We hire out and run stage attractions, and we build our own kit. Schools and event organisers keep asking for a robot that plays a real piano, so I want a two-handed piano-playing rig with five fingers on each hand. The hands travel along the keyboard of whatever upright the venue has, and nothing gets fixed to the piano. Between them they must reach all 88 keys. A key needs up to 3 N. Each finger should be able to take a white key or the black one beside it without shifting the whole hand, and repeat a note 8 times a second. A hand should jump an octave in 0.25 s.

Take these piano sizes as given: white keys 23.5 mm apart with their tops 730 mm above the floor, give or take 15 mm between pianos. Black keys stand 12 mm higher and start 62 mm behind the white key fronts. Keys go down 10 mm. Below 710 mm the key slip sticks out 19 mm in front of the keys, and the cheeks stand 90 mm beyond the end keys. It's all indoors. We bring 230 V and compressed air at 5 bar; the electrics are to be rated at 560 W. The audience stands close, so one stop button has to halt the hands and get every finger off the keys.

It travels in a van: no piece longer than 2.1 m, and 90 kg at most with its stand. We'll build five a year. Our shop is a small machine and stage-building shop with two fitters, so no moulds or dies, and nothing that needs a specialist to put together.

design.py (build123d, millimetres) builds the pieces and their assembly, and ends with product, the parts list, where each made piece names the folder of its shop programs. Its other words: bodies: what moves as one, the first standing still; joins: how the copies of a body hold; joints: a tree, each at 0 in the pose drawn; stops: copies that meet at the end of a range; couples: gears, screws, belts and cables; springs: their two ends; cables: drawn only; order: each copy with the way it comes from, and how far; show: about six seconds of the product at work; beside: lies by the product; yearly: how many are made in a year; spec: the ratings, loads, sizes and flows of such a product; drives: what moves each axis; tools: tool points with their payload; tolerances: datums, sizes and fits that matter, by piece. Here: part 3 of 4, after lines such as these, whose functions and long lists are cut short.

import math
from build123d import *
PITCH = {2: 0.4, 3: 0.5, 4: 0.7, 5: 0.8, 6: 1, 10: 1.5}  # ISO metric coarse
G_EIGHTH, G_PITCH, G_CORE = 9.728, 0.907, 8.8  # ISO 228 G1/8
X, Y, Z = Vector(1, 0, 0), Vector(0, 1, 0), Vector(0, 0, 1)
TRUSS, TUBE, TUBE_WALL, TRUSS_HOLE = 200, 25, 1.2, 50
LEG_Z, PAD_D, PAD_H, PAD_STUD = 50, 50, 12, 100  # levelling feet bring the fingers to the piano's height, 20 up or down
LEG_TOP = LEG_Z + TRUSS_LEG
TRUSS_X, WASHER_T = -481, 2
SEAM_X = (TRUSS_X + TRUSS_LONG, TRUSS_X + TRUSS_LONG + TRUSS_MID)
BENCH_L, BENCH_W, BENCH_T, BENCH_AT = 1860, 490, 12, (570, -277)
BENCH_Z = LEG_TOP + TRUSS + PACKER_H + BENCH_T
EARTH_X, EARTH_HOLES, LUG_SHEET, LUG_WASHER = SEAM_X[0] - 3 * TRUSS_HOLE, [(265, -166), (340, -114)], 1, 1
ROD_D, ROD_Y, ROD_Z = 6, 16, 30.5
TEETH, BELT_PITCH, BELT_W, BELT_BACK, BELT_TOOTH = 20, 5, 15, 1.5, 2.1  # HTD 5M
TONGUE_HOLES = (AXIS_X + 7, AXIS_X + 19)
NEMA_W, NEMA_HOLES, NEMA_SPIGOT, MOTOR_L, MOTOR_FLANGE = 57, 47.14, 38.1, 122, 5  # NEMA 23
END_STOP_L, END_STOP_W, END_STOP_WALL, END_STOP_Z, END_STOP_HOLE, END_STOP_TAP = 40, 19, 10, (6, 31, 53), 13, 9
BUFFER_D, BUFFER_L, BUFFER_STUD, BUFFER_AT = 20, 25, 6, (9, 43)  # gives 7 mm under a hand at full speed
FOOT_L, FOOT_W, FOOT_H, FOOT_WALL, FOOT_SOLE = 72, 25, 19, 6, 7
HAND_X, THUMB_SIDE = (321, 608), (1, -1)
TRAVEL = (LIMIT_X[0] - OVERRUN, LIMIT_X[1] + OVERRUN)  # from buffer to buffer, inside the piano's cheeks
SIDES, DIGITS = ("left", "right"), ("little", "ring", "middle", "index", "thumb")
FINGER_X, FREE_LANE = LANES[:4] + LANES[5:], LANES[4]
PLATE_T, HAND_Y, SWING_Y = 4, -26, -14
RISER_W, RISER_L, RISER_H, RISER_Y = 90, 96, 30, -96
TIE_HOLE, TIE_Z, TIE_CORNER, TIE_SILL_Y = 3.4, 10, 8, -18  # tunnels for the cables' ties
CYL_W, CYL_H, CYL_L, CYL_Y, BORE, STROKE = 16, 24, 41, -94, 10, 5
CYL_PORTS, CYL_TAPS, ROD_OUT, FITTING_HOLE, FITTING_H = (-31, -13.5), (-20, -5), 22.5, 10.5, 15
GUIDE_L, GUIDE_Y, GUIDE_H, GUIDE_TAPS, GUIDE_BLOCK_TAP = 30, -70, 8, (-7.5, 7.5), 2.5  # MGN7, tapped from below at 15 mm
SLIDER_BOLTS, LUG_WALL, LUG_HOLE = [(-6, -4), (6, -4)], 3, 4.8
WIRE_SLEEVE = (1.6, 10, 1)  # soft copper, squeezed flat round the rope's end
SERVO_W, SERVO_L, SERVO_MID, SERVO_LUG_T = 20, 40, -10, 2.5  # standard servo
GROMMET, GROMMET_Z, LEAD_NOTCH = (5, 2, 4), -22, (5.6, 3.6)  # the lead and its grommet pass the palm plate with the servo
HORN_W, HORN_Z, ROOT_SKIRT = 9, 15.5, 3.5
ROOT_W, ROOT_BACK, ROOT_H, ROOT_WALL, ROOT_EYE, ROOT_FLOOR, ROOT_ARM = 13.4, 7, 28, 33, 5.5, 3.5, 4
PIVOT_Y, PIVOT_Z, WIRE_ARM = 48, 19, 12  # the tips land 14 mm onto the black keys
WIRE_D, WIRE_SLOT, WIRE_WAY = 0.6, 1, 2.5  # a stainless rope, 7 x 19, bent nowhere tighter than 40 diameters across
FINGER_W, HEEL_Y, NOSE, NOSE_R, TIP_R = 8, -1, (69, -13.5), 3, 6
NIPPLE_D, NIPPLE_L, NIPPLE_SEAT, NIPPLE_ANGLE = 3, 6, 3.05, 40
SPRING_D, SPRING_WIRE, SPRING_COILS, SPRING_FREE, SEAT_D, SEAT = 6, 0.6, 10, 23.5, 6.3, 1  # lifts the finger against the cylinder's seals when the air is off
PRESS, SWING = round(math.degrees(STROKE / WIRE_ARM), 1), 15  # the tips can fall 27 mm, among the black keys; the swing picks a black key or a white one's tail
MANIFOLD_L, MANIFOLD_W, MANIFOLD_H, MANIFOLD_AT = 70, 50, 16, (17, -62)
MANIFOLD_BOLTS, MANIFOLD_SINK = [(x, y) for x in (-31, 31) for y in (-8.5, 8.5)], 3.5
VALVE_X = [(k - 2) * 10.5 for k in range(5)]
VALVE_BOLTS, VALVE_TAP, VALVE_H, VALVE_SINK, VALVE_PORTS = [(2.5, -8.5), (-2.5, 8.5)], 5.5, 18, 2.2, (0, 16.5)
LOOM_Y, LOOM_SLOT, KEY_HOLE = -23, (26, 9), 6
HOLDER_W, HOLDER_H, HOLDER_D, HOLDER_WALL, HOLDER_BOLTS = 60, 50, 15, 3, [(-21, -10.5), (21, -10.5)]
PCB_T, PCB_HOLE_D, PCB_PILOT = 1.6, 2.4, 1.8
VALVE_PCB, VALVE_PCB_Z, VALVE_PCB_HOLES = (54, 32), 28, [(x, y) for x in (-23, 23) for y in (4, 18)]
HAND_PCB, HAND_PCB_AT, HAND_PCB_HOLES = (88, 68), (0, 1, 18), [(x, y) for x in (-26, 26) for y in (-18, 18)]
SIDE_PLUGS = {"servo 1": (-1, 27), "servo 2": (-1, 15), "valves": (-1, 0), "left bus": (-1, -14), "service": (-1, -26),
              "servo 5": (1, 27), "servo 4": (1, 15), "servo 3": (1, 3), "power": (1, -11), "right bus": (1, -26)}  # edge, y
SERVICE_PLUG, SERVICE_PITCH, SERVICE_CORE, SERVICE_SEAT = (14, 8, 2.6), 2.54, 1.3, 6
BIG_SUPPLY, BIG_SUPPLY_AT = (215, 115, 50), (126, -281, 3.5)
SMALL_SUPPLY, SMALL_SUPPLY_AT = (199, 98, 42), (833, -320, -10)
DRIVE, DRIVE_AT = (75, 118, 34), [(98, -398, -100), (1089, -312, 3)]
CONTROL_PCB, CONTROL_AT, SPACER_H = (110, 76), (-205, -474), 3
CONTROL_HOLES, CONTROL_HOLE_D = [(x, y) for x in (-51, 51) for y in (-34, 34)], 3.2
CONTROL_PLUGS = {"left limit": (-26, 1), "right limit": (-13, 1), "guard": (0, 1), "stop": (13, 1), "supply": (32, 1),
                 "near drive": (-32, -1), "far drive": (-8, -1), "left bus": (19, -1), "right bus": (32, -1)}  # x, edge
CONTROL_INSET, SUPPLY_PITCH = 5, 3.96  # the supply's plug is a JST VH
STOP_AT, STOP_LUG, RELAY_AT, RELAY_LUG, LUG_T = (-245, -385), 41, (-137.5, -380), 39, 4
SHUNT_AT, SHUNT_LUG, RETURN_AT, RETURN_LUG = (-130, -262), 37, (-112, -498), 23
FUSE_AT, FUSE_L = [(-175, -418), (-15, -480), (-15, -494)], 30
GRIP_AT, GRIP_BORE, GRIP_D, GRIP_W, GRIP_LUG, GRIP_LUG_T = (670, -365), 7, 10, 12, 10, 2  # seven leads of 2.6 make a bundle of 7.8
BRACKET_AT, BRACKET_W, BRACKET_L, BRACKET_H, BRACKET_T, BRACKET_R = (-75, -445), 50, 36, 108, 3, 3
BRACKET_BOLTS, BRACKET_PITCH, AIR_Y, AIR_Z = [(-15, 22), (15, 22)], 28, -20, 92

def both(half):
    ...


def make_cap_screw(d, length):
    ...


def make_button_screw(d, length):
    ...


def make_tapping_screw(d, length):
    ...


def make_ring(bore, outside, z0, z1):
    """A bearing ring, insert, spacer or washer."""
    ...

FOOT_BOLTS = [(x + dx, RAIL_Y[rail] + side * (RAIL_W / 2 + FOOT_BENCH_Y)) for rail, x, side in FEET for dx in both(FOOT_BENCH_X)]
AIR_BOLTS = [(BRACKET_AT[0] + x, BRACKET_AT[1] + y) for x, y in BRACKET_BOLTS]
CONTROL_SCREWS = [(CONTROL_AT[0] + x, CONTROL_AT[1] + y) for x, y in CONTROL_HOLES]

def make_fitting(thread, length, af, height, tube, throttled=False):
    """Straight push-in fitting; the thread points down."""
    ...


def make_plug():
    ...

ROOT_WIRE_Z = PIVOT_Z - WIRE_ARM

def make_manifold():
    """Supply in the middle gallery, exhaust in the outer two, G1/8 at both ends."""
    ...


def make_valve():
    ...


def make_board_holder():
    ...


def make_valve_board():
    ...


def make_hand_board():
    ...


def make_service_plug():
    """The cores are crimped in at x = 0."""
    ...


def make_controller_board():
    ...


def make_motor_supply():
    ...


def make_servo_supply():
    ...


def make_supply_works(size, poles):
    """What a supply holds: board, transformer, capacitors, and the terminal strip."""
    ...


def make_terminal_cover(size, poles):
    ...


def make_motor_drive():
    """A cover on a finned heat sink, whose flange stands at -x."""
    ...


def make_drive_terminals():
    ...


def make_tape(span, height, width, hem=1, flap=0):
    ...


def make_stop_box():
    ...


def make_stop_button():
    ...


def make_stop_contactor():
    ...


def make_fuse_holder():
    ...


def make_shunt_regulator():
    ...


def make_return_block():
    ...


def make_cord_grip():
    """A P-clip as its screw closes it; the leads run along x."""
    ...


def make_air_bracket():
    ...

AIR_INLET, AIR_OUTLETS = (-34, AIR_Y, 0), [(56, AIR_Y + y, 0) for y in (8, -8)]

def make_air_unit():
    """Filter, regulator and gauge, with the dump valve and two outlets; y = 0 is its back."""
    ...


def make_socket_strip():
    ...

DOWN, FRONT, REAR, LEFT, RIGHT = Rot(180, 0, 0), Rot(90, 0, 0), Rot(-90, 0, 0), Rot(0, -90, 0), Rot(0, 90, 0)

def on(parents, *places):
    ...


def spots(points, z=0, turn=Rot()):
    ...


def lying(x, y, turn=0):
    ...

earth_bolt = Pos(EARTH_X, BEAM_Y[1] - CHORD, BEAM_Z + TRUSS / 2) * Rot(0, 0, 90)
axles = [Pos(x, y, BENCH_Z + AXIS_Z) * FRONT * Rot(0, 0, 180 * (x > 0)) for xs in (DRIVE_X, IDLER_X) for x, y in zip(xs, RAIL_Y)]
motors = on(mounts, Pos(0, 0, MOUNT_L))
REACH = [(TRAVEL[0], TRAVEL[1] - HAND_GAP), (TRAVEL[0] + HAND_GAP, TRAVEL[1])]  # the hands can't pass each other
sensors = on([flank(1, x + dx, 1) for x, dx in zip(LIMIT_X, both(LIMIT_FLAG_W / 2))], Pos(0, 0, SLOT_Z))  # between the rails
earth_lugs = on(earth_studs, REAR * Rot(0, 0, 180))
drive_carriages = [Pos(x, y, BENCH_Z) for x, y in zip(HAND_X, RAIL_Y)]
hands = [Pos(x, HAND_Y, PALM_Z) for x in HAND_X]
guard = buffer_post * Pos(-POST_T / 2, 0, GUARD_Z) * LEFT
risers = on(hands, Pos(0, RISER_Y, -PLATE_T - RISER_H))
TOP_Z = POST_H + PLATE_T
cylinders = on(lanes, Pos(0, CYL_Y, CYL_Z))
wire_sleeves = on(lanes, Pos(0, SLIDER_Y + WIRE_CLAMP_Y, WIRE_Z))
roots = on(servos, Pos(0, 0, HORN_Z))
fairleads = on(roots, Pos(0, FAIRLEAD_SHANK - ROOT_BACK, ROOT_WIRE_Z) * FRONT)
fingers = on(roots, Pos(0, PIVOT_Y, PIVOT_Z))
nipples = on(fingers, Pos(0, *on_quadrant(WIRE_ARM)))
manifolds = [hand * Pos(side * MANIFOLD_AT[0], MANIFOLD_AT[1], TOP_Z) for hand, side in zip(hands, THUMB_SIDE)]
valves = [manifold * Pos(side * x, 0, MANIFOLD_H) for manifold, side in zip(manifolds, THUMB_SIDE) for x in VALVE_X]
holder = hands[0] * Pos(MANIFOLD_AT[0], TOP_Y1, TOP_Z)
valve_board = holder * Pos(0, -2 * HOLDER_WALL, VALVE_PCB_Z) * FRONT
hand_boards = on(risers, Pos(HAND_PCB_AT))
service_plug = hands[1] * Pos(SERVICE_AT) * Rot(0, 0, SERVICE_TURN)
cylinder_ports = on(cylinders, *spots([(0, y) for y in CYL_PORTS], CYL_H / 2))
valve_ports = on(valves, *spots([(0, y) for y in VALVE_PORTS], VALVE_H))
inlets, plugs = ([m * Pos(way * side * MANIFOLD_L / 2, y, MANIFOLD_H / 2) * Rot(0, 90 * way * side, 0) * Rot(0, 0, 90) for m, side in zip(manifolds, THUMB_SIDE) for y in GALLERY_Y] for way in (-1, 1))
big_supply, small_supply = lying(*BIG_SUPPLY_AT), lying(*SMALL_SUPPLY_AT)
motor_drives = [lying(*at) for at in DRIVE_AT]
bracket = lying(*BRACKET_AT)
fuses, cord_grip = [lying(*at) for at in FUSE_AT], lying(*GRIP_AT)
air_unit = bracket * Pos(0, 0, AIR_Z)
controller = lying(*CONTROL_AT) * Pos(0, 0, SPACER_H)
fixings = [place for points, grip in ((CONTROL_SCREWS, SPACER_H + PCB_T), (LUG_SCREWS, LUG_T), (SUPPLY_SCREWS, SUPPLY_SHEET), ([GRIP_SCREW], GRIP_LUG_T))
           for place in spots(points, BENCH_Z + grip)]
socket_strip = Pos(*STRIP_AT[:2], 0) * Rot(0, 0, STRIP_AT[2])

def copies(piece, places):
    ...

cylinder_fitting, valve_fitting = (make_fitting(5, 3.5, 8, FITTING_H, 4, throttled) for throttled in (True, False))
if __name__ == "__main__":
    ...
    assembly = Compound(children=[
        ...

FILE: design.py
        holder * make_board_holder(),  # Board holder-1
        *copies(make_button_screw(3, 6), on([holder], *spots(HOLDER_BOLTS, HOLDER_WALL))),  # Holder screw
        valve_board * make_valve_board(),  # Valve board-1
        *copies(make_hand_board(), hand_boards),  # Hand board
        *copies(make_tapping_screw(2.2, 6.5), on(hand_boards, *spots(HAND_PCB_HOLES, PCB_T)) + on([valve_board], *spots(VALVE_PCB_HOLES, PCB_T))),  # Board screw
        *copies(make_manifold(), manifolds),  # Manifold
        *copies(make_cap_screw(3, 16), on(manifolds, *spots(MANIFOLD_BOLTS, MANIFOLD_H - MANIFOLD_SINK))),  # Manifold screw
        *copies(make_fitting(G_EIGHTH, 6, 13, 16, 6), inlets[:3] + inlets[4:5]),  # Hose fitting
        *copies(make_fitting(G_EIGHTH, 6, 12, 16, 4), inlets[3::2]),  # Exhaust fitting
        *copies(make_plug(), plugs),  # Gallery plug
        *copies(make_valve(), valves),  # Valve
        *copies(make_cap_screw(2, 20), on(valves, *spots(VALVE_BOLTS, VALVE_H - VALVE_SINK))),  # Valve screw
        *copies(valve_fitting, valve_ports),  # Valve fitting

        big_supply * make_motor_supply(),  # Motor supply-1
        big_supply * make_supply_works(BIG_SUPPLY, 9),  # Motor supply works-1
        big_supply * make_terminal_cover(BIG_SUPPLY, 9),  # Motor supply cover-1
        small_supply * make_servo_supply(),  # Servo supply-1
        small_supply * make_supply_works(SMALL_SUPPLY, 7),  # Servo supply works-1
        small_supply * make_terminal_cover(SMALL_SUPPLY, 7),  # Servo supply cover-1
        small_supply * Pos(14, 0, 0) * make_tape(*SMALL_SUPPLY[1:], 50, flap=26),  # Supply tape-1
        *copies(make_motor_drive(), motor_drives),  # Motor drive
        *copies(make_drive_terminals(), motor_drives),  # Drive terminals
        motor_drives[0] * Pos(5.5, 8, 0) * Rot(0, 0, 90) * make_tape(DRIVE[0] + 11, DRIVE[2] + 1, 34, hem=21),  # Drive tape-1
        service_plug * make_service_plug(),  # Service plug-1
        controller * make_controller_board(),  # Controller board-1
        *copies(make_ring(CONTROL_HOLE_D, 6, 0, SPACER_H), spots(CONTROL_SCREWS, BENCH_Z)),  # Board spacer
        *copies(make_tapping_screw(2.9, 13), fixings),  # Fixing screw
        lying(*STOP_AT) * make_stop_box(),  # Stop box-1
        lying(*STOP_AT) * make_stop_button(),  # Stop button-1
        lying(*RELAY_AT) * make_stop_contactor(),  # Stop contactor-1
        lying(*SHUNT_AT) * make_shunt_regulator(),  # Shunt regulator-1
        lying(*RETURN_AT) * make_return_block(),  # Return block-1
        fuses[0] * make_fuse_holder(),  # Control fuse-1
        *copies(make_fuse_holder(), fuses[1:]),  # Hand fuse
        cord_grip * make_cord_grip(),  # Cord grip-1
        bracket * make_air_bracket(),  # Air bracket-1
        *copies(make_button_screw(4, 20), spots(AIR_BOLTS, BENCH_Z + BRACKET_T)),  # Bracket screw
        air_unit * make_air_unit(),  # Air unit-1
        *copies(make_button_screw(4, 10), on([air_unit], *[Pos(x, BRACKET_T, 0) * REAR for x in both(BRACKET_PITCH / 2)])),  # Air unit screw
        socket_strip * make_socket_strip(),  # Socket strip-1
    ])


# ---- The product

def named(name, *numbers):
    return [f"{name}-{n}" for n in numbers]


def share(name, index, each=1):
    """The copies that belong to one of several like places."""
    return named(name, *range(index * each + 1, (index + 1) * each + 1))


def shares(index, counts):
    return [copy for name, each in counts.items() for copy in share(name, index, each)]


def put(names, way, travel):
    return {"put": names, "from": list(way), "travel": travel}


def group(name, steps, way, travel):
    return [{"group": name, "steps": steps}, put([f"@{name}"], way, travel)]


def thread(d, start, along, length, male=False, pitch=None):
    return {"male": male, "d": d, "pitch": pitch or PITCH[d], "from": list(start), "to": list(Vector(start) + along * length)}


def at(place, x=0, y=0, z=0):
    return [round(v, 2) for v in (place * Pos(x, y, z)).position]


def made(name, material, finish, **more):
    return {name: {"folder": name.lower().replace(" ", "_"), "material": material, "finish": finish, **more}}


def bought(name, what, finish=None, material=None, grams=None, **more):
    return {name: {k: v for k, v in dict(bought=what, finish=finish, material=material, grams=grams, **more).items() if v}}


ALLOY, BLACK, ZINC = "aluminium 6061-T6", "black anodised", "zinc steel"

STANDARD = {
    "Truss bolt": "ISO4017 M10x70", "Packer bolt": "ISO4017 M10x70", "Earth bolt": "ISO4017 M10x45", "Truss washer": "ISO7089 M10", "Truss nut": "ISO7040 M10",
    "Earth screw": "ISO7380 M5x8", "Earth washer": "ISO7089 M5", "Riser washer": "ISO7089 M5", "Rod lock nut": "ISO4035 M4", "Levelling washer": "ISO7089 M10", "Levelling nut": "ISO4032 M10",
    "End stop screw": "ISO4762 M5x16", "Converter screw": "ISO7380 M3x6", "Guard screw": "ISO7380 M3x6",
    "Bench screw": "WOOD 4x30", "Foot screw": "ISO7380 M5x12", "Hold-down screw": "ISO7380 M4x20",
    "Block dowel": "ISO2338 3x12", "Tongue screw": "ISO7380 M5x10", "Block screw": "ISO4762 M4x60", "Block nut": "ISO10511 M4",
    "Pulley bearing outer": "BEARING 608", "Pulley bearing inner": "BEARING 608", "Pulley set screw with thread lock": "ISO4026 M4x8", "Motor screw": "ISO4762 M5x16",
    "Tension block screw": "ISO4762 M5x16", "Jack screw": "ISO4026 M4x20", "Sensor screw": "ISO7380 M5x8", "Roller screw": "ISO4762 M4x25",
    "Roller nut": "ISO10511 M4", "Roller set screw": "ISO4026 M3x6", "Clamp screw with thread lock": "ISO7380 M3x8", "Flag screw": "ISO7380 M3x6",
    "Saddle screw": "ISO4762 M5x12", "Riser screw with thread lock": "ISO4762 M5x20", "Riser insert": "INSERT M4x8", "Palm screw": "ISO7380 M4x10",
    "Post screw": "ISO7380 M3x10", "Guide screw": "ISO7380 M3x8", "Slider screw with thread lock": "ISO4762 M2x16", "Wire screw with thread lock": "ISO4762 M3x10",
    "Cradle screw with thread lock": "ISO4762 M3x16", "Rod nut": "ISO4035 M4", "Cylinder screw with thread lock": "ISO4762 M3x16", "Servo screw": "ISO7380 M3x6", "Horn screw with thread lock": "ISO7380 M3x8",
    "Swing screw with thread lock": "ISO7380 M3x10", "E-clip": "DIN6799 2.3", "Top screw": "ISO7380 M3x10",
    "Holder screw": "ISO7380 M3x6", "Board screw": "TAPPING 2.2x6.5", "Manifold screw": "ISO4762 M3x16", "Valve screw": "ISO4762 M2x20",
    "Fixing screw": "TAPPING 2.9x13", "Bracket screw": "ISO7380 M4x20", "Air unit screw": "ISO7380 M4x10"}
MOTOR = "closed-loop stepper motor NEMA 23, 3 N m, 5 A, with 1000-line encoder"
CYLINDER = "double-acting pneumatic cylinder, 10 mm bore, 5 mm stroke, 5 bar"
SERVO = "servo 40 x 20, 6 V, 1 N m, metal gears, two ball bearings and potentiometer, with horn and eyelets"
GUIDE = "profile rail MGN7 with block MGN7C"
TRACK = "roller guide profile 40 x 40 with two hardened 6 mm rods rolled in, sold cut to length"
F683 = "flanged ball bearing F683ZZ, 3 x 7 x 3"
BIG, SMALL = "power supply 230 V to 24 V 15 A with fan, fuse and terminal cover", "power supply 230 V to 24 V 8.3 A with fuse and terminal cover"
HBS57 = "closed-loop stepper drive HBS57, 20 to 50 V, 5 A, with plug-in terminals"
STOP = "emergency stop station, latching, 2 NC contacts"
m5_stud = [thread(5, (0, 0, 0), -Z, 3.5, True)]
g_stud = [thread(G_EIGHTH, (0, 0, 0), -Z, 6, True, G_PITCH)]

pieces = {
    **made("Packer", "beech", "beech"), **made("Bench top", "MDF", "MDF"),
    **made("Foot", ALLOY, BLACK), **made("End block A", ALLOY, BLACK), **made("End block B", ALLOY, BLACK),
    **made("Drive shaft", "stainless steel 303", "stainless steel"), **made("Idler shaft", "stainless steel 303", "stainless steel"),
    **made("Motor mount", ALLOY, BLACK), **made("Tension block", ALLOY, BLACK), **made("End stop", ALLOY, BLACK),
    **made("Drive carriage", ALLOY, BLACK), **made("Idle carriage", ALLOY, BLACK), **made("Belt clamp", ALLOY, "aluminium"),
    **made("Flag", "stainless steel 304", "stainless steel"), **made("Saddle plate", ALLOY, "aluminium"), **made("Riser", "PA12", "white plastic"),
    **made("Palm plate", ALLOY, "aluminium"), **made("Top plate", ALLOY, "aluminium"), **made("Side post", ALLOY, "aluminium"),
    **made("Buffer post", ALLOY, "aluminium"), **made("Limit flag", "stainless steel 304", "stainless steel"),
    **made("Slider", ALLOY, "aluminium"), **made("Wire clamp", "stainless steel 304", "stainless steel"), **made("Swing pin", "stainless steel 303", "stainless steel"),
    **made("Cylinder cradle", "acetal (POM)", "white plastic"), **made("Fairlead", "acetal (POM)", "white plastic"),
    **made("Finger root", ALLOY, "aluminium"), **made("Finger", ALLOY, "aluminium"), **made("Fingertip", "rubber", "#c8865a rubber"),
    **made("Pivot pin", "stainless steel 303", "stainless steel"), **made("Return spring", "spring steel", "steel"),
    **made("Board holder", "PA12", "dark grey plastic"), **made("Manifold", ALLOY, "aluminium"),
    **made("Hand board", "FR4", "green"), **made("Valve board", "FR4", "green"),
    **made("Controller board", "FR4", "green"), **made("Air bracket", "aluminium 5052-H32", "aluminium"),
    **{name: {"bought": what, **({"finish": ZINC} if what.startswith("ISO") else {})} for name, what in STANDARD.items()},
    **bought("Truss leg", "stage truss 200 x 200 x 350", ZINC, "steel"), **bought("Short truss", "stage truss 200 x 200 x 400", ZINC, "steel"),
    **bought("Long truss", "stage truss 200 x 200 x 1000", ZINC, "steel"), **bought("Middle truss", "stage truss 200 x 200 x 600", ZINC, "steel"),
    **bought("Truss cube", "stage truss corner cube 200", ZINC, "steel"),
    **bought("Levelling foot", "levelling foot M10 x 100, pad 50", ZINC, "steel", 130, threads=[thread(10, (0, 0, PAD_H), Z, PAD_STUD, True)]),
    **bought("Module profile", TRACK, "anodised aluminium", "aluminium"), **bought("Guide rod", TRACK, "steel", "hardened shaft steel"),
    **bought("End stop nut", "T-slot nut 2 x M5, long", ZINC, "steel", threads=[thread(5, (x, -0.3, 0), -Y, 5.1) for x in both(END_STOP_HOLE)]),
    **bought("Buffer", "rubber buffer 20 x 25 on a steel stud M6", "black rubber", "rubber", 14, threads=[thread(6, (0, 0, 0), -Z, BUFFER_STUD, True)]),
    **bought("Guard sensor", "reflective distance switch 5 V, 50 mm", "black plastic", "PC", 5),
    **bought("Converter", "step-down converter 24 V to 6 V 15 A, short-circuit proof, potted, with leads", "black plastic", "aluminium", 35),
    **bought("Pivot bearing outer", F683, "steel", "steel"), **bought("Pivot bearing inner", F683, "steel", "steel"),
    **bought("Swing bush", "oiled sintered bronze bush 6 x 9 x 6", "bronze", "sintered bronze"),
    **bought("Tee nut", "drive-in T-nut M4", ZINC, "steel", threads=[thread(4, (0, 0, 8), -Z, 9)]),
    **bought("Slot nut", "T-slot nut M5", ZINC, "steel", threads=[thread(5, (0, -0.3, 0), -Y, 5.1)]),
    **bought("Double slot nut", "T-slot nut 2 x M5", ZINC, "steel", threads=[thread(5, (x, -0.3, 0), -Y, 5.1) for x in TONGUE_HOLES]),
    **bought("Pulley", "timing pulley HTD 5M, 20 teeth, bore 8", "aluminium", "aluminium", threads=[thread(4, way * 13, -way, 9) for way in (X, Y)]),
    **bought("Belt", "toothed belt HTD 5M, 15 wide, steel cords", "dark grey rubber", "rubber", 190),
    **bought("Coupling", "jaw coupling 25 x 30, bores 8 and 8, clamp hubs", "aluminium", "aluminium", 35),
    **bought("Motor", MOTOR, "black paint", "steel", 1150), **bought("Motor rotor", MOTOR, "steel", "steel", 450),
    **bought("Limit sensor", "slot photo sensor 5 V with slot bracket, home and limit switch", "black plastic", "PC", 4),
    **bought("Track roller", "U-groove track roller bearing SG10, 4 x 13 x 6", "steel", "steel"),
    **bought("Guide rail", GUIDE, "steel", "steel", 10, threads=[thread(3, (0, y, 0), Z, 4.8) for y in GUIDE_TAPS]),
    **bought("Guide block", GUIDE, "steel", "steel", 10, threads=[thread(2, (x, y, GUIDE_H), -Z, GUIDE_BLOCK_TAP) for x, y in SLIDER_BOLTS]),
    **bought("Cylinder", CYLINDER, "aluminium", "aluminium", 34,
             threads=[thread(5, (0, y, CYL_H / 2), -Z, 4.5) for y in CYL_PORTS] + [thread(3, (0, y, -CYL_H / 2), Z, 5.5) for y in CYL_TAPS]),
    **bought("Piston rod", CYLINDER, "stainless steel", "stainless steel", 7, threads=[thread(4, (0, ROD_OUT, 0), -Y, 12, True)]),
    **bought("Cylinder fitting", "push-in fitting M5 with sealing washer and 0.4 mm fixed orifice, 4 mm tube", "nickel", "brass", 3, threads=m5_stud),
    **bought("Valve fitting", "push-in fitting M5 with sealing washer, 4 mm tube", "nickel", "brass", 3, threads=m5_stud),
    **bought("Hose fitting", "push-in fitting G1/8 with NBR O-ring, 6 mm tube", "nickel", "brass", 9, threads=g_stud),
    **bought("Exhaust fitting", "push-in fitting G1/8 with NBR O-ring, 4 mm tube", "nickel", "brass", 8, threads=g_stud),
    **bought("Gallery plug", "sealing plug G1/8 with NBR O-ring", "nickel", "brass", threads=g_stud),
    **bought("Servo", SERVO, "black plastic", "ABS", 50), **bought("Servo horn", SERVO, "aluminium", "aluminium", 5, threads=[thread(3, (0, 0, HORN_Z), -Z, 6.5)]),
    **bought("Valve", "5/2 solenoid valve, 10 mm, 6 V 0.35 W, with gasket", "#e6e2d6 plastic", "PBT", 38, threads=[thread(5, (0, y, VALVE_H), -Z, 4.5) for y in VALVE_PORTS]),
    **bought("Motor supply", BIG, "aluminium", "aluminium", 300), **bought("Motor supply works", BIG, "black plastic", "FR4", 600),
    **bought("Servo supply", SMALL, ZINC, "steel", 220), **bought("Servo supply works", SMALL, "#4a3a22 plastic", "FR4", 350),
    **bought("Motor supply cover", BIG, "clear", "PC"), **bought("Servo supply cover", SMALL, "#b07a2a plastic", "PC"),
    **bought("Supply tape", "adhesive PVC tape, 50 wide", "#1446d2 plastic", "PVC", flexible=True),
    **bought("Drive tape", "adhesive PVC tape, 34 wide", "#1446d2 plastic", "PVC", flexible=True), **bought("Service plug", "crimp housing, 3 poles at 2.54", "black plastic", "PA6"),
    **bought("Motor drive", HBS57, "#12a4cf paint", "aluminium", 270), **bought("Drive terminals", HBS57, "#6fae5a plastic", "PA6", 30),
    **bought("Wire nipple", "barrel nipple 3 x 6, swaged on a stainless rope 0.6 mm 7 x 19", "brass", "brass"), **bought("Wire sleeve", "copper end sleeve for 0.6 mm rope", "copper", "copper"),
    **bought("Riser sleeve", "steel spacer 5.3 x 7 x 8", ZINC, "steel"),
    **bought("Truss earth lug", "serrated ring terminal M10", "nickel", "brass"), **bought("Rail earth lug", "serrated ring terminal M5", "nickel", "brass"),
    **bought("Control fuse", "in-line fuse holder with 2 A fuse", "black plastic", "PA6"), **bought("Hand fuse", "in-line fuse holder with 5 A fuse", "black plastic", "PA6"),
    **bought("Cord grip", "P-clip 7 mm, rubber-lined", "black plastic", "PA6"), **bought("Return block", "terminal block, 10 bridged poles, 32 A", "#2a6ad0 plastic", "PA6", 30),
    **bought("Shunt regulator", "shunt regulator 26.5 V with 50 W brake resistor", "aluminium", "aluminium", 90),
    **bought("Board spacer", "nylon spacer 3.2 x 6 x 3", "white plastic", "PA6"),
    **bought("Stop box", STOP, "yellow plastic", "ABS", 120), **bought("Stop button", STOP, "red plastic", "ABS", 30),
    **bought("Stop contactor", "contactor, 24 V coil with diode and 0.2 s off-delay, 3 poles 25 A DC", "grey plastic", "PA6", 140),
    **bought("Air unit", "filter-regulator G1/4 with gauge and 24 V dump valve", "grey paint", "aluminium", 450,
             threads=[thread(4, (x, 0, 0), -Y, 10) for x in both(BRACKET_PITCH / 2)]),
    **bought("Socket strip", "socket strip 230 V with 10 A cut-out and two earthed plugs", "white plastic", "PC", 300),
}

bodies, joints, drives, couples, springs, stops = {"frame": []}, [], [], [], [], []
joins = ([[f"Guide rod-{n + 1}", f"Module profile-{n // 2 + 1}", "crimp"] for n in range(4)]  # the profile is sold with them rolled in
         + [[f"Tee nut-{n + 1}", "Bench top-1", "press"] for n in range(len(FOOT_BOLTS + AIR_BOLTS))]  # driven in by their prongs
         + [[unit, "Bench top-1", "rests"] for unit in ("Motor drive-1", "Motor drive-2", "Control fuse-1", "Hand fuse-1", "Hand fuse-2")]
         + [["Supply tape-1", "Servo supply-1", "glue"], ["Drive tape-1", "Motor drive-1", "glue"]])
for e in range(4):
    shaft = f"{('Drive', 'Idler')[e // 2]} shaft-{e % 2 + 1}"
    halves = named("End block A", e + 1) + named("End block B", e + 1)
    joins += [[ring, half, "press"] for ring, half in zip(share("Pulley bearing outer", e, 2), halves if e in (0, 3) else halves[::-1])]
    joins += [[ring, shaft, "press"] for ring in share("Pulley bearing inner", e, 2)]
    joins += [[dowel, halves[0], "press"] for dowel in share("Block dowel", e, 2)]
    name = f"{SIDES[e % 2]} {('pulley', 'idler')[e // 2]}"
    bodies[name] = [shaft] + shares(e, {"Pulley": 1, "Pulley set screw with thread lock": 2, "Pulley bearing inner": 2})
    joints.append({"name": name, "type": "hinge", "on": "frame", "moves": name, "at": at(axles[e]), "axis": [0, 1, 0]})

HAND = {"Drive carriage": 1, "Idle carriage": 1, "Track roller": 8, "Roller screw": 8, "Roller nut": 8, "Roller set screw": 4, "Belt clamp": 1, "Clamp screw with thread lock": 4,
        "Saddle plate": 1, "Saddle screw": 4, "Converter": 1, "Converter screw": 2, "Riser": 1, "Riser sleeve": 4, "Riser washer": 4, "Riser screw with thread lock": 4,
        "Riser insert": 4, "Palm plate": 1, "Palm screw": 4, "Post screw": 4,
        "Guide rail": 5, "Guide screw": 10, "Cylinder cradle": 1, "Cradle screw with thread lock": 3, "Cylinder": 5, "Cylinder screw with thread lock": 10, "Cylinder fitting": 10, "Servo": 5,
        "Servo screw": 20, "Top plate": 1, "Top screw": 4, "Swing pin": 5, "Swing screw with thread lock": 5, "Hand board": 1, "Board screw": 4, "Manifold": 1,
        "Manifold screw": 4, "Gallery plug": 3, "Valve": 5, "Valve screw": 10, "Valve fitting": 10}
HAND_FLAGS = (["Limit flag-1"] + named("Flag screw", 1, 2), ["Limit flag-2", "Flag-1"] + named("Flag screw", 3, 4, 5, 6))
HAND_POSTS = (named("Side post", 1, 2), ["Buffer post-1", "Side post-3"])
GUARD = ["Buffer-3", "Guard sensor-1"] + named("Guard screw", 1, 2)
VALVE_BOARD = ["Board holder-1", "Valve board-1"] + named("Holder screw", 1, 2) + named("Board screw", 9, 10, 11, 12)  # the right hand's valves are spliced and taped
HAND_INLETS = (named("Hose fitting", 1, 2, 3), named("Hose fitting", 4) + named("Exhaust fitting", 1, 2))
for h, side in enumerate(SIDES):
    hand, slide = f"{side} hand", f"{side} slide"
    bodies[hand] = shares(h, HAND) + HAND_FLAGS[h] + HAND_POSTS[h] + HAND_INLETS[h] + (VALVE_BOARD, GUARD + ["Service plug-1"])[h]
    bodies[f"{side} pulley"] += shares(h, {"Coupling": 1, "Motor rotor": 1})
    joins += [[f"Coupling-{h + 1}", f"{shaft}-{h + 1}", "clamp"] for shaft in ("Drive shaft", "Motor rotor")]
    joins += [[insert, f"Riser-{h + 1}", "press"] for insert in share("Riser insert", h, 4)]  # knurled and melted in
    joints.append({"name": slide, "type": "slide", "on": "frame", "moves": hand, "at": at(drive_carriages[h], z=ROD_Z), "axis": [1, 0, 0],
                   "range": [x - HAND_X[h] for x in REACH[h]], "after": {f"{SIDES[1 - h]} slide": TRAVEL[1 - h] - HAND_X[1 - h]}})
    # A buffer ends the travel each way. In play the hands stay nine keys apart; 5 mm nearer, the guard sensor has both braked and the thumbs drawn in.
    stops += [{"joint": slide, "at": TRAVEL[h] - HAND_X[h], "between": [f"Idle carriage-{h + 1}", f"Buffer-{h + 1}"]},
              {"joint": slide, "at": REACH[h][1 - h] - HAND_X[h], "between": ["Side post-2", "Buffer-3"][::THUMB_SIDE[h]]}]
    drives.append({"joint": slide, "by": [f"Motor-{h + 1}", f"Motor rotor-{h + 1}"], "rated": 75, "peak": 185, "speed": 1300})
    couples.append({"follows": f"{side} pulley", "drive": slide, "ratio": 360 / (TEETH * BELT_PITCH), "between": [f"Pulley-{h + 1}", f"Belt clamp-{h + 1}"], "belt": f"Belt-{h + 1}"})
    couples.append({"follows": f"{side} idler", "drive": f"{side} pulley", "between": [f"Pulley-{h + 3}", f"Pulley-{h + 1}"], "belt": f"Belt-{h + 1}"})

FINGERS = [f"{side} {digit}" for side in SIDES for digit in DIGITS]
for f, name in enumerate(FINGERS):
    hand, n = f"{SIDES[f // 5]} hand", f + 1
    bodies[f"{name} rod"] = shares(f, {"Piston rod": 1, "Rod nut": 1, "Rod lock nut": 1, "Slider": 1, "Slider screw with thread lock": 2, "Guide block": 1,
                                       "Wire sleeve": 1, "Wire clamp": 1, "Wire screw with thread lock": 2})
    bodies[f"{name} root"] = shares(f, {"Servo horn": 1, "Finger root": 1, "Swing bush": 1, "Fairlead": 1, "Horn screw with thread lock": 1, "Pivot bearing outer": 2, "Return spring": 1})
    bodies[f"{name} finger"] = shares(f, {"Finger": 1, "Fingertip": 1, "Pivot pin": 1, "E-clip": 1, "Pivot bearing inner": 2, "Wire nipple": 1})
    joins += [[f"Fingertip-{n}", f"Finger-{n}", "glue"], [f"Wire nipple-{n}", f"Finger-{n}", "glue"], [f"E-clip-{n}", f"Pivot pin-{n}", "snap"]]
    joins += [[ring, f"Finger root-{n}", "glue"] for ring in share("Pivot bearing outer", f, 2)]
    joins += [[f"{liner}-{n}", f"Finger root-{n}", "press"] for liner in ("Swing bush", "Fairlead")]
    # A finger swings 7 degrees, a semitone, toward a neighbour that stands still, and all 15 if that swings too; the controller sees to it
    joints += [{"name": f"{name} stroke", "type": "slide", "on": hand, "moves": f"{name} rod", "at": at(cylinders[f]), "axis": [0, -1, 0], "range": [0, STROKE]},
               {"name": f"{name} swing", "type": "hinge", "on": hand, "moves": f"{name} root", "at": at(roots[f]), "axis": [0, 0, 1], "range": [-SWING, SWING]},
               {"name": f"{name} press", "type": "hinge", "on": f"{name} root", "moves": f"{name} finger", "at": at(fingers[f]), "axis": [-1, 0, 0], "range": [0, PRESS]}]
    drives += [{"joint": f"{name} stroke", "by": [f"Cylinder-{n}", f"Piston rod-{n}"], "rated": 28, "peak": 33, "speed": 250},
               {"joint": f"{name} swing", "by": [f"Servo-{n}", f"Servo horn-{n}"], "rated": 0.3, "peak": 1, "speed": 350}]
    couples.append({"follows": f"{name} press", "drive": f"{name} stroke", "ratio": PRESS / STROKE, "cable": True})
    springs.append({"copy": f"Return spring-{n}", "from": [f"{name} root", at(roots[f], 0, ROOT_WALL - SEAT, ROOT_WIRE_Z)], "to": [f"{name} finger", at(fingers[f], 0, HEEL_Y + SEAT, -WIRE_ARM)]})

# ---- Cables and hoses
# 230 V, 2 A: socket strip to both supplies, three cores with earth, each supply fused. Truss and rails are earthed on studs of their own.
# 24 V, 15 A, motor supply: through the contactor's first pole to both drives (5 A peak each, 1.5 mm2) and the shunt regulator, which burns their braking energy.
#   Through a 2 A fuse to the controller board (0.2 A), and on through the stop button to the contactor's coil and the dump valve.
# 24 V, 8.3 A, servo supply: through a pole, a 5 A fuse and the harness to each hand's converter (3.5 A peak, 1.5 mm2).
# 6 V, 15 A, each converter: by an XT30 plug to the hand board (five servos stalled at 2.5 A and five valves, 12.8 A).
# 0 V is never switched; all returns meet in the return block. On a stop the controller brakes both hands within the contactor's delay.
# Terminals, from pole 0: motor supply 3 x plus, 3 x 0 V, earth, neutral, live; servo supply live, neutral, earth, 2 x 0 V, 2 x plus.
#   Both drives take 24 V and the motor on their first plug, the encoder on the second and the controller's lines on the third.
# Each motor: a four-core cable and a six-core encoder cable from the drive at its end of the bench. No brakes.
# Controller board: USB from a computer; step, direction and alarm to each drive; two limit sensors and the guard sensor; the stop button's second contact; RS-485 in the harnesses.
#   Unlike leads have unlike plugs: JST VH for 24 V, PH for RS-485, and XH with two poles for the stop contact, three for a sensor and six for a drive.
# Hand board, in the riser, with keyed sockets at both open sides: a three-core lead to each servo; the taped loom to the five valves (60 mA each); a lead to load its program.
# Air, 5 bar: compressor hose, air unit, coiled hose, manifold, valve, two tubes to each cylinder; exhaust through two tubes from each manifold.
#   A valve at rest feeds the cylinder's rear port, and the finger is up.

def cable(d, finish, *runs, start=None, end=None):
    """Runs are (body, points). Each point's direction follows its neighbours; start and end give those at the plugs."""
    marks = [(body, Vector(p)) for body, points in runs for p in points]
    line = [p for _, p in marks]
    steps = [(b - a).normalized() for a, b in zip(line, line[1:])]
    ways = [start or steps[0], *[a + b for a, b in zip(steps, steps[1:])], end or steps[-1]]
    ways = [Vector(way.X, way.Y) if 0 < p.Z - BENCH_Z < 8 and abs(way.normalized().Z) < 0.75 else way for p, way in zip(line, ways)]
    return {"d": d, "finish": finish, "through": [[body, [round(v, 2) for v in p], [round(v, 3) for v in way.normalized()]] for (body, p), way in zip(marks, ways)]}


def coil(axis, r=18):
    """Six points a turn, round a line that has one point for each turn."""
    line, points = [Vector(p) for p in axis], []
    for a, b in zip(line, line[1:]):
        side = (b - a).cross(Z).normalized()
        up = side.cross(b - a).normalized()
        points += [a + (b - a) * k / 6 + (up * math.cos(k * math.pi / 3) - side * math.sin(k * math.pi / 3)) * r for k in range(6)]
    return points


def flat(points, shift=0, lift=4):
    """A lead that lies on the bench, beside its neighbour by shift."""
    return [(x, y - shift, BENCH_Z + lift) for x, y in points]


def socket(fitting, height=16):
    return [at(fitting, z=height - 3), at(fitting, z=height + 5)]


def pole(supply, k):
    place, size, poles = ((big_supply, BIG_SUPPLY, 9), (small_supply, SMALL_SUPPLY, 7))[supply]
    return [at(place, size[0] / 2 + out, (k - (poles - 1) / 2) * 9.5, 20) for out in (-4, 8)]


def plug(drive, y):
    return [at(motor_drives[drive], DRIVE[0] / 2 + out, y, 17) for out in (11, 24)]


def motor_lead(motor, encoder):
    return [at(motors[motor], NEMA_W / 2 - 2.5 * encoder + out, -out / 3, MOTOR_L - 32 + 20 * encoder) for out in (24, 0)]


def contact(k, side):
    """Poles -1, 0 and 1, fed from side -1; the coil is -2."""
    return [at(lying(*RELAY_AT), 15 * k + 7.5, side * out, 36) for out in (14, 28)]


def stop_lead(y, z):
    return [at(lying(*STOP_AT), x, y, z) for x in (34, 44)]


def gripped(lane):
    """From left to right through the cord grip: six leads round a seventh."""
    y, z, _ = Vector((GRIP_BORE - LEAD_D) / 2 * (lane < 6), 0).rotate(Axis.Z, 60 * lane)
    return [at(cord_grip, x, y, GRIP_D / 2 + z) for x in (-GRIP_W, -GRIP_W / 2, GRIP_W / 2, GRIP_W)]


def fused(fuse, side):
    return [at(fuses[fuse], side * (FUSE_L / 2 + x), 0, 5) for x in (0, 6)]


def common(k):
    """Up from one of the return block's ten poles."""
    return [at(lying(*RETURN_AT), 6.5 * (k % 5 - 2), 4 - 8 * (k // 5), z) for z in (12, 26)]


def tie(body, place, points):
    return cable(1.2, "white plastic", (body, [at(place, *p) for p in points + points[:1]]))


def header(name, shift=0):
    x, side = CONTROL_PLUGS[name]
    return [at(controller, x + shift, side * (CONTROL_PCB[1] / 2 + out), z) for out, z in ((-CONTROL_INSET, 9), (-2, 17), (6, 12))]


def bay_plug(hand, name, shift=0):
    """Out of a socket on the hand board, at the riser's side."""
    edge, y = SIDE_PLUGS[name]
    return [at(hand_boards[hand], edge * (HAND_PCB[0] / 2 + out), y + shift, PCB_T + 3) for out in (-8 if name == "power" else -3, 4)]


CLEAR_TUBE, RED, BLACK_LEAD, TAPED = "clear", "#d02a22 plastic", "black rubber", "#1446d2 plastic"
SERVO_CORES = ("#f08a1c plastic", RED, "#5a3420 plastic")  # signal, 6 V, ground
EARTH, LEAD_D = "#8a9a2a plastic", 2.6
MAINS_CORES = (EARTH, "#2a6ad0 plastic", "#6a4028 plastic")
GAP_Y = (RISER_Y + RISER_L / 2 + SWING_Y + SERVO_MID - SERVO_L / 2) / 2  # between riser and servos
SPLICE, LOOM_SHIFT = at(hands[1], -17, -34, 102), 1.1  # under the tape the red leads join the common core, each black one its own switched core
cables = []
for f, name in enumerate(FINGERS):
    h, hand, side = f // 5, f"{SIDES[f // 5]} hand", THUMB_SIDE[f // 5]
    cables.append(cable(WIRE_D, "steel", (f"{name} rod", [at(wire_sleeves[f], y=y) for y in both(WIRE_SLEEVE[1] / 2)]),
                        (f"{name} root", [at(fairleads[f]), *[at(roots[f], 0, y, ROOT_WIRE_Z) for y in (ROOT_WALL, PIVOT_Y)]]),
                        (f"{name} finger", [at(nipples[f])]), end=Y.rotate(Axis.X, NIPPLE_ANGLE)))
    for k in (0, 1):
        a, b = (Vector(at(port, z=FITTING_H - 3)) for port in (valve_ports[2 * f + k], cylinder_ports[2 * f + 1 - k]))
        crown = Vector(0.55 * a.X + 0.45 * b.X, 0.55 * a.Y + 0.45 * b.Y, a.Z + 24 + 7 * k)
        cables.append(cable(4, CLEAR_TUBE, (hand, [a, crown, b + Z * 22, b]), start=Z, end=-Z))
    # Each servo's lead turns back under the servos and round the riser to its socket.
    x, number = side * FINGER_X[f % 5], 3 + side * (f % 5 - 2)
    edge, rank = SIDE_PLUGS[f"servo {number}"][0], 2 - abs(number - 3)
    aside = 10 * edge * name.endswith("ring")  # round the saddle screw's head
    under = [(x + 12, -9, -27), (x + 15, -18, -20), (x + 14, -42, -20)] if name == "left thumb" else [(x + aside, -14, -30)] + [(edge * 44, -25 - 2 * rank, -28 - 2 * rank)] * (rank > 0)
    lead = [(x, -2, GROMMET_Z), (x, 1.8, GROMMET_Z - 4), (x, -2, -30), *under, (edge * (58 + 2 * rank), -52, -29), (edge * (58 + 3 * rank), -60 - 12 * rank, -19)]
    for core, colour in zip((-1, 0, 1), SERVO_CORES):
        run = [at(hands[h], x + 1.2 * core, y + edge * core * (k > 2), z) for k, (x, y, z) in enumerate(lead)]
        cables.append(cable(1.2, colour, (hand, run + bay_plug(h, f"servo {number}", 2.5 * edge * core)[::-1]), start=Y))
    for x, colour, shift in ((-1.25, RED, LOOM_SHIFT), (1.25, BLACK_LEAD, -LOOM_SHIFT)):
        spliced = [Vector(SPLICE) + (X + Z) * shift, at(valves[f], x, 28, 38)]
        source = [at(valve_board, VALVE_X[f] + x, VALVE_PCB[1] - 4, PCB_T + z) for z in (6, 13)] if h == 0 else spliced
        cables.append(cable(1.2, colour, (hand, source + [at(valves[f], x, 28, 28)]), end=-Z))

# The loom's spare length is wound into a ring over each hand; wires and line share a taped harness down to the bench.
RINGS = ([(312, -127, 860), (346, -143, 857), (380, -180, 847), (395, -214, 832), (384, -240, 820), (357, -241, 818), (324, -218, 826), (303, -182, 842), (296, -142, 854)],
         [(612, -157, 864), (625, -194, 853), (627, -236, 836), (617, -265, 824), (600, -278, 819), (585, -254, 828), (583, -209, 846), (592, -174, 859)])
RING_ENDS = ([at(valve_board, 0, 20, 16), at(valve_board, 0, 6, PCB_T + 6)], [SPLICE])
EXITS = [[at(hand, side * 52, -134, -20), at(hand, side * 47, -156, -28)] for hand, side in zip(hands, THUMB_SIDE)]
DRAGS = ([(341, -205, 672), (333, -240, 654), *flat([(350, -292), (325, -322), (275, -345), (266, -386), (306, -430), (346, -458)])],
         [(533, -215, 672), (532, -252, 654), *flat([(525, -290), (516, -337), (540, -377), (581, -397)])])
for h, side in enumerate(THUMB_SIDE):
    hand, lane, ring = f"{SIDES[h]} hand", side * FREE_LANE, RINGS[h] + RINGS[h][:1]
    way = [(-55, -87, -8), (-55, -58, -8), (-51, -49, -9), *[(x, GAP_Y, -10) for x in (-44, -38, 18, 26)[:4 - 3 * h]],
           (lane, -37, -12), (lane, -29, -9), (lane, LOOM_Y, 2), (lane, LOOM_Y, TOP_Z), (lane, LOOM_Y, 92), (side * 12, -44, 108)]
    run = [at(hands[h], *p) for p in way] + ring + [at(hands[h], -10, -62, 112)] + RING_ENDS[h]
    for d, colour, shift in ((1.4, RED, LOOM_SHIFT), (2.8, "grey plastic", -LOOM_SHIFT)):  # the common 6 V, and five switched cores in one sheath
        cables.append(cable(d, colour, (hand, bay_plug(h, "valves", 2 * shift) + [Vector(p) + (X + Z) * shift for p in run])))
    cables.append(cable(8, TAPED, (hand, ring + ring[1:2])))
    cables.append(cable(7, TAPED, (hand, EXITS[h]), ("frame", DRAGS[h])))
    cables.append(tie(hand, risers[h], [(side * x, y, TIE_Z) for x, y in ((51, -39), (46, -39), (41, -44), (36, -49), (39, -55), (49, -57), (55, -48))]))
cables.append(tie("right hand", risers[1], [(x, TIE_SILL_Y, z) for x, z in ((50, 8), (46, 9), (42, 13), (39, 16), (44, 16.5), (50, 17), (52, 12))]))
cables.append(cable(8, TAPED, ("right hand", [SPLICE, at(hands[1], -14, -34, 126)])))
# The service lead, a stiff ribbon of three solid 0.64 mm cores, is tied to the riser and rides with the hand; it arches over the supplies and their tape.
SERVICE_ARCH = [(-52, -138, -14), (-44, -156, -24), (-33, -188, -19), (-20, -229, -15), (-8, -268, -18)]
for k, colour in zip((-1, 0, 1), (RED, "#e8c820 plastic", "#2f9a3c plastic")):
    arch = [at(hands[1], x + 1.5 * k, y, z) for x, y, z in SERVICE_ARCH]
    crimp = [at(service_plug, x, k * SERVICE_PITCH, z) for x, z in ((-6, 1), (0, 0))]
    cables.append(cable(SERVICE_CORE, colour, ("right hand", bay_plug(1, "service", 1.5 * k) + arch + crimp)))

HOSE_LOOPS = ([(238, -103, 788), (246, -138, 793), (271, -175, 798), (300, -193, 802), (319, -184, 806), (316, -164, 812), (301, -147, 816), (284, -146, 818),
               (271, -159, 816), (277, -183, 808), (282, -204, 797)],
              [(668, -108, 792), (674, -162, 799), (663, -191, 802), (641, -186, 806), (630, -161, 814), (637, -154, 820), (651, -183, 822), (655, -218, 818),
               (639, -218, 810), (609, -182, 800), (603, -176, 808), (622, -220, 812), (618, -245, 803)])
HOSES = ([(256, -194, 795), (222, -214, 780), (198, -235, 768), (174, -255, 758), (153, -276, 750), (131, -295, 744), (107, -311, 738), (87, -330, 734),
          (65, -347, 730), (47, -372, 730), (35, -402, 732), (24, -430, 734)],
         [(593, -221, 790), (561, -243, 776), (535, -264, 764), (509, -282, 754), (479, -300, 745), (448, -317, 738),
          (421, -334, 732), (395, -344, 728), (370, -363, 724), (342, -376, 720), (312, -393, 716), (285, -401, 714), (245, -411, 714), (209, -420, 714), (172, -428, 714),
          (138, -440, 714), (109, -451, 714), (76, -462, 718), (44, -472, 724)])
for h, side in enumerate(SIDES):
    turns, outlet = coil(HOSES[h]), [at(air_unit, AIR_OUTLETS[h][0] + out, AIR_OUTLETS[h][1]) for out in (12, -3)]
    cables.append(cable(6, "#ff5a14 plastic", (f"{side} hand", socket(inlets[3 * h + 1]) + HOSE_LOOPS[h] + turns[:6]), ("frame", turns[6:] + outlet)))

EXHAUSTS = ([(231, -137, 786), (178, -218, 752), (152, -309, 722), (150, -394, 696), (164, -457, 672), (190, -508, 658), (195, -532, 642), (193, -542, 606), (181, -537, 450), (188, -500, 300)],
            [(227, -112, 786), (171, -214, 755), (143, -310, 725), (139, -407, 696), (148, -458, 672), (178, -506, 658), (202, -531, 642), (206, -534, 590), (225, -496, 450), (234, -400, 300)],
            [(737, -160, 782), (796, -248, 755), (819, -317, 720), (821, -421, 700), (809, -495, 672), (798, -531, 644), (784, -546, 600), (753, -569, 500)],
            [(713, -108, 786), (782, -170, 765), (858, -232, 720), (921, -295, 694), (980, -385, 675), (993, -468, 665), (979, -544, 650), (948, -609, 620), (895, -653, 595), (847, -654, 570), (827, -642, 560)])
for k, (inlet, run) in enumerate(zip((0, 2, 3, 5), EXHAUSTS)):
    cables.append(cable(*((6, "#0a7fe0 plastic"), (4, CLEAR_TUBE))[k // 2], (f"{SIDES[k // 2]} hand", socket(inlets[inlet])), ("frame", run)))

WEST = [(270, -468), (206, -450), (155, -456), (100, -468), (45, -466), (5, -440), (-20, -398), (-80, -392)]
TRUNK = [(700, -380), (645, -374), (585, -358), (546, -370), (483, -404), (451, -415), (392, -462), (338, -484), *WEST]
EAST = [(1170, -275), (1152, -234), (1105, -213), (1054, -232), (1010, -288), (975, -325), (955, -385), (930, -432), (887, -460), (824, -455), (764, -425), (725, -388)]
LOOSE = [(1180, -400), (1142, -456), (1089, -490), (1028, -515), (976, -508), (966, -467), (1007, -431), (1036, -394), (1002, -364), (936, -405), (871, -418), (797, -419), (751, -392)]
NEAR_FEED = [(-80, -335), (-25, -370), (0, -430), (28, -460)]
for k, colour in enumerate((RED, BLACK_LEAD)):
    lift, pin = 4.5 - 2.6 * k, -45 + 5 * k
    homes = [flat(WEST[4:], 5.2 * (n < 0), lift) + contact(n, -1)[::-1] for n in (-1, 1)] if k == 0 else [flat([(30, -503), (-50, -505)], 0, lift) + common(n)[::-1] for n in (7, 8)]
    feed = contact(-1, 1) + flat(NEAR_FEED, 0, lift) if k == 0 else common(9) + flat([(-50, -508), (30, -506)], 0, lift)
    past_plugs = [(1182 - 7 * k, -308, 664), (1177 - 6 * k, -340 + 2 * k, 666)]
    cables += [cable(LEAD_D, colour, ("frame", pole(0, 3 * k) + flat([(262, -310), (250, -370), (225, -430)] + WEST[2:4], 5.2, lift) + homes[0])),
               cable(LEAD_D, colour, ("frame", feed + plug(0, pin)[::-1])),
               cable(LEAD_D, colour, ("frame", plug(0, pin) + flat([*TRUNK[:-4][::-1], *EAST[::-1]], 2.6 * k, 7) + past_plugs + plug(1, pin)[::-1])),
               cable(LEAD_D, colour, ("frame", pole(1, 6 - 2 * k) + [(968, -330 - 10 * k, 652)] + flat([(975, -380), *LOOSE[9:], *TRUNK[:-4]], 0, lift) + homes[1]))]
SHUNT_LEADS = [[at(lying(*SHUNT_AT), x, -y, 10) for y in (30, 18)] for x in both(4)]
cables += [cable(LEAD_D, RED, ("frame", contact(1, -1) + contact(0, -1)[::-1])),
           cable(LEAD_D, RED, ("frame", contact(-1, 1) + SHUNT_LEADS[0])),
           cable(LEAD_D, BLACK_LEAD, ("frame", common(2) + [(-118, -420, 692), (-122, -350, 694)] + SHUNT_LEADS[1]))]

# The cord grip, in the middle of the travel, holds all that trails after the hands. Between it and its hand each lead lies free,
# 735 mm long on the left and 875 on the right, where the travel asks less than 640 and 690; from there on it is fixed wiring.
SLACK = ([(385, -447), (445, -405), (480, -392), (535, -361), (560, -350), (600, -346), (636, -356)],
         [(740, -428), (800, -462), (880, -470), (925, -440), (900, -410), (820, -404), (760, -382), (715, -367)])


def harness(h, lane):
    """From a hand's slack through the cord grip to the bench's left end."""
    beside = LEAD_D * (lane % 3 - 1)
    through = gripped(lane) + flat([(696, -376), (684, -390)], 0, 9) if h == 0 else gripped(lane)[::-1]
    return flat(SLACK[h], beside, 2 + 8 * h) + through + flat(TRUNK[1:-4], beside, 3 + 5 * h)


for h, side in enumerate(SIDES):
    hand = f"{side} hand"
    for k, colour in enumerate((RED, BLACK_LEAD)):
        inlet, outlet = ([at(hands[h], *p) for p in ((x, -59, -28), (x, -55, -28), (x + 9, GAP_Y, z), *[(along, GAP_Y, z) for along in (22, 36, 43)])]
                         for x, z in ((-9 + 6 * k, -27 + 3 * k), (3 + 4 * k, -21 + 3 * k)))
        cables.append(cable(LEAD_D, colour, (hand, outlet + [at(hands[h], 51, -55, -21 + 3 * k), at(hands[h], 54, -80, -22 + 3 * k), at(hands[h], 60, -100, -20 + 3 * k)] + bay_plug(h, "power", 2.5 - 5 * k)[::-1])))
        inlet += [at(hands[h], 51, -55, -27 + 3 * k), at(hands[h], 48, RISER_Y + TIE_SILL_Y, -23 + 3 * k)]
        trail = ((EXITS[0], DRAGS[0]),
                 ([at(hands[1], 68, -128 - 8 * k, -18)], [(742, -168 - 20 * k, 682 - 12 * k), (778, -186 - 18 * k, 658 - 6 * k)]
                  + flat([(789, -222), (770, -238), (732, -248), (718, -300), (712, -345), (720, -392)], LEAD_D * k, 8)))[h]
        cables.append(cable(LEAD_D, colour, (hand, inlet + trail[0]),
                            ("frame", trail[1] + harness(h, 3 * h + k) + (fused(1 + h, 1) if k == 0 else common(3 + h) + flat([(-50, -504), (30, -502)], 0, 6))[::-1])))
    cables.append(cable(LEAD_D, RED, ("frame", fused(1 + h, -1) + [(-45, -466, 650), (-40, -420, 654), (-52, -368, 662), (-88, -342, 674)] + contact(h, 1)[::-1])))
SIGNALS = [(0, 2, "left bus", bay_plug(0, "right bus")), (1, 5, "right bus", bay_plug(1, "left bus")),
           (1, 6, "guard", [at(guard, 4, 0, 4)] + [at(hands[1], *p) for p in ((-79, -79, 41), (-79, -92, 34), (-79, -100, -2), (-68, -118, -16))])]

for h, lane, name, source in SIGNALS:
    home = [(-60, -513, 648), (-140, -516, 655)] if lane < 6 else [(-60, -513, 651), (-140, -514, 672), (-185, -470, 680)]
    cables.append(cable(LEAD_D, "white plastic", (f"{SIDES[h]} hand", source + EXITS[h]),
                        ("frame", DRAGS[h] + flat([(619, -400), (646, -396), (690, -402)] * h) + harness(h, lane) + flat([(60, -492), (20, -511)]) + home + header(name)[1::-1])))

# Sleeves and plugs on the leads, and the tie round the motor cable's spare length
cables += [cable(d, BLACK_LEAD, ("frame", flat(ends, 0, lift))) for d, lift, ends in (
    (8, 4.2, [(619, -400), (646, -396)]), (10, 5.2, [(206, -451), (220, -453)]), (6.5, 3.4, [(858, -419), (884, -417)]),
    (8, 7, [(1002, -298), (1018, -280)]), (7, 7, [(890, -461), (908, -453)]), (6, 7, [(1134, -460), (1150, -446)]))]
cables.append(cable(1.5, BLACK_LEAD, ("frame", [(1092, y, z) for y, z in ((-446, 644), (-471, 652), (-452, 666), (-428, 670), (-424, 656), (-446, 644))])))

# Each mains cord parts into earth, neutral and live at its supply, and is tied to a strut of the truss.
TAPED_CORD = [(256, -305, 664), (248, -365, 660), (256, -421, 654), (265, -460, 655)]
CORD_ENDS, CORD_TIES = ((250, -262, 676), (962, -338, 672)), [Pos(x, -525, LEG_TOP + TUBE / 2) * Rot(0, 0, turn) for x, turn in ((SEAM_X[0] - TRUSS + TUBE / 2, 180), (SEAM_X[0] + TRUSS - TUBE / 2, 0))]
for k, colour in enumerate(MAINS_CORES):
    cables += [cable(2, colour, ("frame", pole(0, 6 + k) + [(250, -244 + 4 * k, 672), CORD_ENDS[0]])), cable(2, colour, ("frame", pole(1, 2 - k) + [(960, -356 - 4 * k, 668), CORD_ENDS[1]]))]
cables += [tie("frame", place, [(-13.5, 0, 0), (-13.2, 0, 13.2), (0, 0, 13.5), (14, 0, 13.2), (21, 0, 0), (14, 0, -13.2), (0, 0, -13.5), (-13.2, 0, -13.2)]) for place in CORD_TIES]
TIED = [[at(place, 16.5, 0, z) for z in both(16)][::-1] for place in CORD_TIES]
cables += [
    cable(9, TAPED, ("frame", TAPED_CORD)),
    cable(12, TAPED, ("frame", flat(TRUNK[3:6], 0, 6))),
    cable(7, BLACK_LEAD, ("frame", [CORD_ENDS[0], *TAPED_CORD, (267, -520, 648), (235, -540, 570), (262, -546, 485), *TIED[0], (250, -440, 200), (150, -375, 100), at(socket_strip, -55, 0, 52)]), end=-Z),
    cable(8, "white plastic", ("frame", [at(socket_strip, -90, 0, 12), at(socket_strip, -108, 0, 9), (78, -362, 5), (55, -335, 5), (0, -335, 5), (-200, -338, 5), (-480, -335, 5)])),
    cable(7, BLACK_LEAD, ("frame", [CORD_ENDS[1], (953, -293, 662), (915, -272, 650), (850, -260, 660), (815, -270, 692), (768, -306, 690), (745, -363, 689), (744, -426, 660), (746, -488, 652), (738, -536, 640),
                                                 (735, -545, 560), *TIED[1], (640, -470, 40), (330, -380, 60), at(socket_strip, 0, 0, 75), at(socket_strip, 0, 0, 52)]), end=-Z),
    cable(7, BLACK_LEAD, ("frame", plug(1, -30) + [(1200, -345, 650), (1200, -375, 662), (1087, -430, 664), (1023, -440, 652), (982, -452, 647), (1000, -475, 647), (1091, -440, 655), (1200, -385, 654),
                                                   (1225, -410, 647), (1100, -462, 655), (1030, -505, 648), (1000, -498, 655), (1030, -470, 662), (1170, -410, 647), (1260, -345, 647), (1330, -240, 647)]
                          + motor_lead(0, False))),
    cable(5, BLACK_LEAD, ("frame", plug(1, -2) + [(1204, -306, 648), (1270, -295, 646), (1335, -255, 646)] + motor_lead(0, True))),
    *[cable(d, BLACK_LEAD, ("frame", plug(0, y) + flat([(40, -496), (-8, -450), (-25, -380), (-75, -325), (-125, -315)], y / 3, 5) + motor_lead(1, encoder)))
      for d, y, encoder in ((7, -30, False), (5, -2, True))],
    cable(3, BLACK_LEAD, ("frame", header("near drive") + flat([(-215, -519), (-130, -517), (-40, -514), (40, -495), (100, -484)], 0, 3) + plug(0, 30)[::-1])),
    cable(3, RED, ("frame", header("far drive") + flat([(-190, -518), (-110, -519), (-30, -516), (30, -510), *TRUNK[-5::-1], *LOOSE[::-1], (1185, -320)], -2.6, 7) + plug(1, 25)[::-1])),
    cable(4, BLACK_LEAD, ("frame", [at(controller, -CONTROL_PCB[0] / 2 + x, -4, 9) for x in (2, -16)] + [(-320, -480, 646), (-362, -484, 646), (-384, -500, 620), (-395, -540, 520)])),
    cable(8, BLACK_LEAD, ("frame", [at(air_unit, AIR_INLET[0] + x, AIR_Y) for x in (10, -20)] + [(-165, -510, 718), (-185, -600, 660), (-195, -660, 575), (-230, -685, 200), (-330, -700, 12), (-480, -690, 5)])),
]

# The stop circuit
FUSED, COIL_FEED = fused(0, -1), contact(-2, -1)
cables += [cable(1.8, colour, ("frame", points)) for colour, points in (
    (RED, contact(-1, -1) + [(-146, -417, 662)] + fused(0, 1)[::-1]),
    (RED, FUSED + [(-197, -418, 664)] + header("supply", -SUPPLY_PITCH / 2)[::-1]),
    (BLACK_LEAD, common(0) + [(-145, -440, 676)] + header("supply", SUPPLY_PITCH / 2)[::-1]),
    (RED, FUSED + [(-199, -414, 658)] + stop_lead(-20, 26)[::-1]),
    (RED, stop_lead(-20, 34) + [(-175, -414, 678)] + COIL_FEED[::-1]),
    (BLACK_LEAD, contact(-2, 1) + [(-156, -350, 692), (-145, -380, 700), (-134, -420, 692)] + common(1)[::-1]),
    *[(colour, source + [(-110, -425, 740), (-56, -445 + y, 800), at(air_unit, 35, AIR_Y + y, 60), at(air_unit, 35, AIR_Y + y, 48)]) for colour, source, y in ((RED, COIL_FEED, -2), (BLACK_LEAD, common(5) + [(-128, -450, 700)], 2))],
    *[("white plastic", header("stop", x) + stop_lead(-26, 18 + 2 * x)[::-1]) for x in both(1.25)])]

# Earth: from the motor supply to the truss, and on to each rail
TRUSS_EARTH = [at(earth_bolt, x, 0, WASHER_T + 2) for x in (19, 30)]
RAIL_EARTHS = [[at(lug, x, 0, 2) for x in (23, 15)] for lug in earth_lugs]
THROUGH_BENCH = [[(x, y, BENCH_Z + z) for z in (3, -BENCH_T - 3)] for x, y in EARTH_HOLES]
cables += [cable(2, EARTH, ("frame", points)) for points in (
    pole(0, 6) + [(247, -240, 650)] + flat([(252, -222), (265, -210), (273, -192)], 0, 1.5) + [(268, -174, 649)] + THROUGH_BENCH[0] + [(290, -166, 612), (350, -172, 606)] + TRUSS_EARTH[::-1],
    TRUSS_EARTH + [(352, -135, 610)] + THROUGH_BENCH[1][::-1] + RAIL_EARTHS[1],
    TRUSS_EARTH + [(350, -100, 608), (336, -40, 614), (334, -26, 634), (337, -29, 652)] + RAIL_EARTHS[0])]

# The limit sensors' leads lie between the rails, under the flags.
SENSOR_RUNS = ([], flat([(x, -108.5) for x in (1085, 1040, 995)], 0, FOOT_SOLE + 1.6) + flat([(x, -104) for x in range(950, 400, -90)], 0, 1.5)
               + flat([(x, -106) for x in (340, 200, 100, 30)], 0, 1.5))
for side, sensor, run in zip(SIDES, sensors, SENSOR_RUNS):
    home = flat([(-20, -106), (-120, -103), (-240, -104), (-285, -130), (-296, -220), (-300, -320), (-300, -400), (-280, -426)], 0, 1.5)
    cables.append(cable(3, BLACK_LEAD, ("frame", [at(sensor, -x, 10, -6) for x in (4, 12)] + run + home + header(f"{side} limit")[::-1])))


# ---- Order of assembly

def span(name, first, last):
    return named(name, *range(first, last + 1))


def carriage_steps(name, c):
    return [{"put": [name]}, put(share("Track roller", c, 4), -Z, 12), put(share("Roller screw", c, 4), Z, 30), put(share("Roller nut", c, 4), -Z, 12), put(share("Roller set screw", c, 2), Y, 10)]


def end_steps(e):
    """A pulley on its shaft and bearings, shut in between the halves of its block."""
    near, far = ("End block A", "End block B") if e in (0, 3) else ("End block B", "End block A")
    rings = [named("Pulley bearing outer", 2 * e + k) + named("Pulley bearing inner", 2 * e + k) for k in (1, 2)]
    steps = [{"put": [f"{('Drive', 'Idler')[e // 2]} shaft-{e % 2 + 1}"]}, put(share("Pulley", e), Y, 40),
             *[put([screw], way * (-1 if e in (0, 3) else 1), 16) for screw, way in zip(share("Pulley set screw with thread lock", e, 2), (X, Z))],
             put(rings[0], -Y, 45), put(rings[1], Y, 15), put(share(far, e), Y, 30), put(share("Block dowel", e, 2), -Y, 15), put(share(near, e), -Y, 55)]
    if e < 2:
        return steps + [put(share("Motor mount", e), -Y, 30), put(share("Block screw", e, 3), Y, 65), put(share("Coupling", e), -Y, 45)]
    return steps + [put(share("Block screw", e, 3), Y, 65), put(share("Block nut", e - 2, 3), -Y, 12)]


def finger_steps(f):
    rings = [named("Pivot bearing outer", 2 * f + k) + named("Pivot bearing inner", 2 * f + k) for k in (1, 2)]
    return [{"put": share("Finger root", f)}, put(share("Swing bush", f), Z, 8), put(share("Fairlead", f), -Y, 6), put(rings[0], -X, 6), put(rings[1], X, 6),
            put(share("Return spring", f), Y, 25), put(share("Finger", f), Y, 25), put(share("Pivot pin", f), -X, 20), put(share("E-clip", f), Z, 8),
            put(share("Fingertip", f), (0, 0.57, -0.82), 12)]
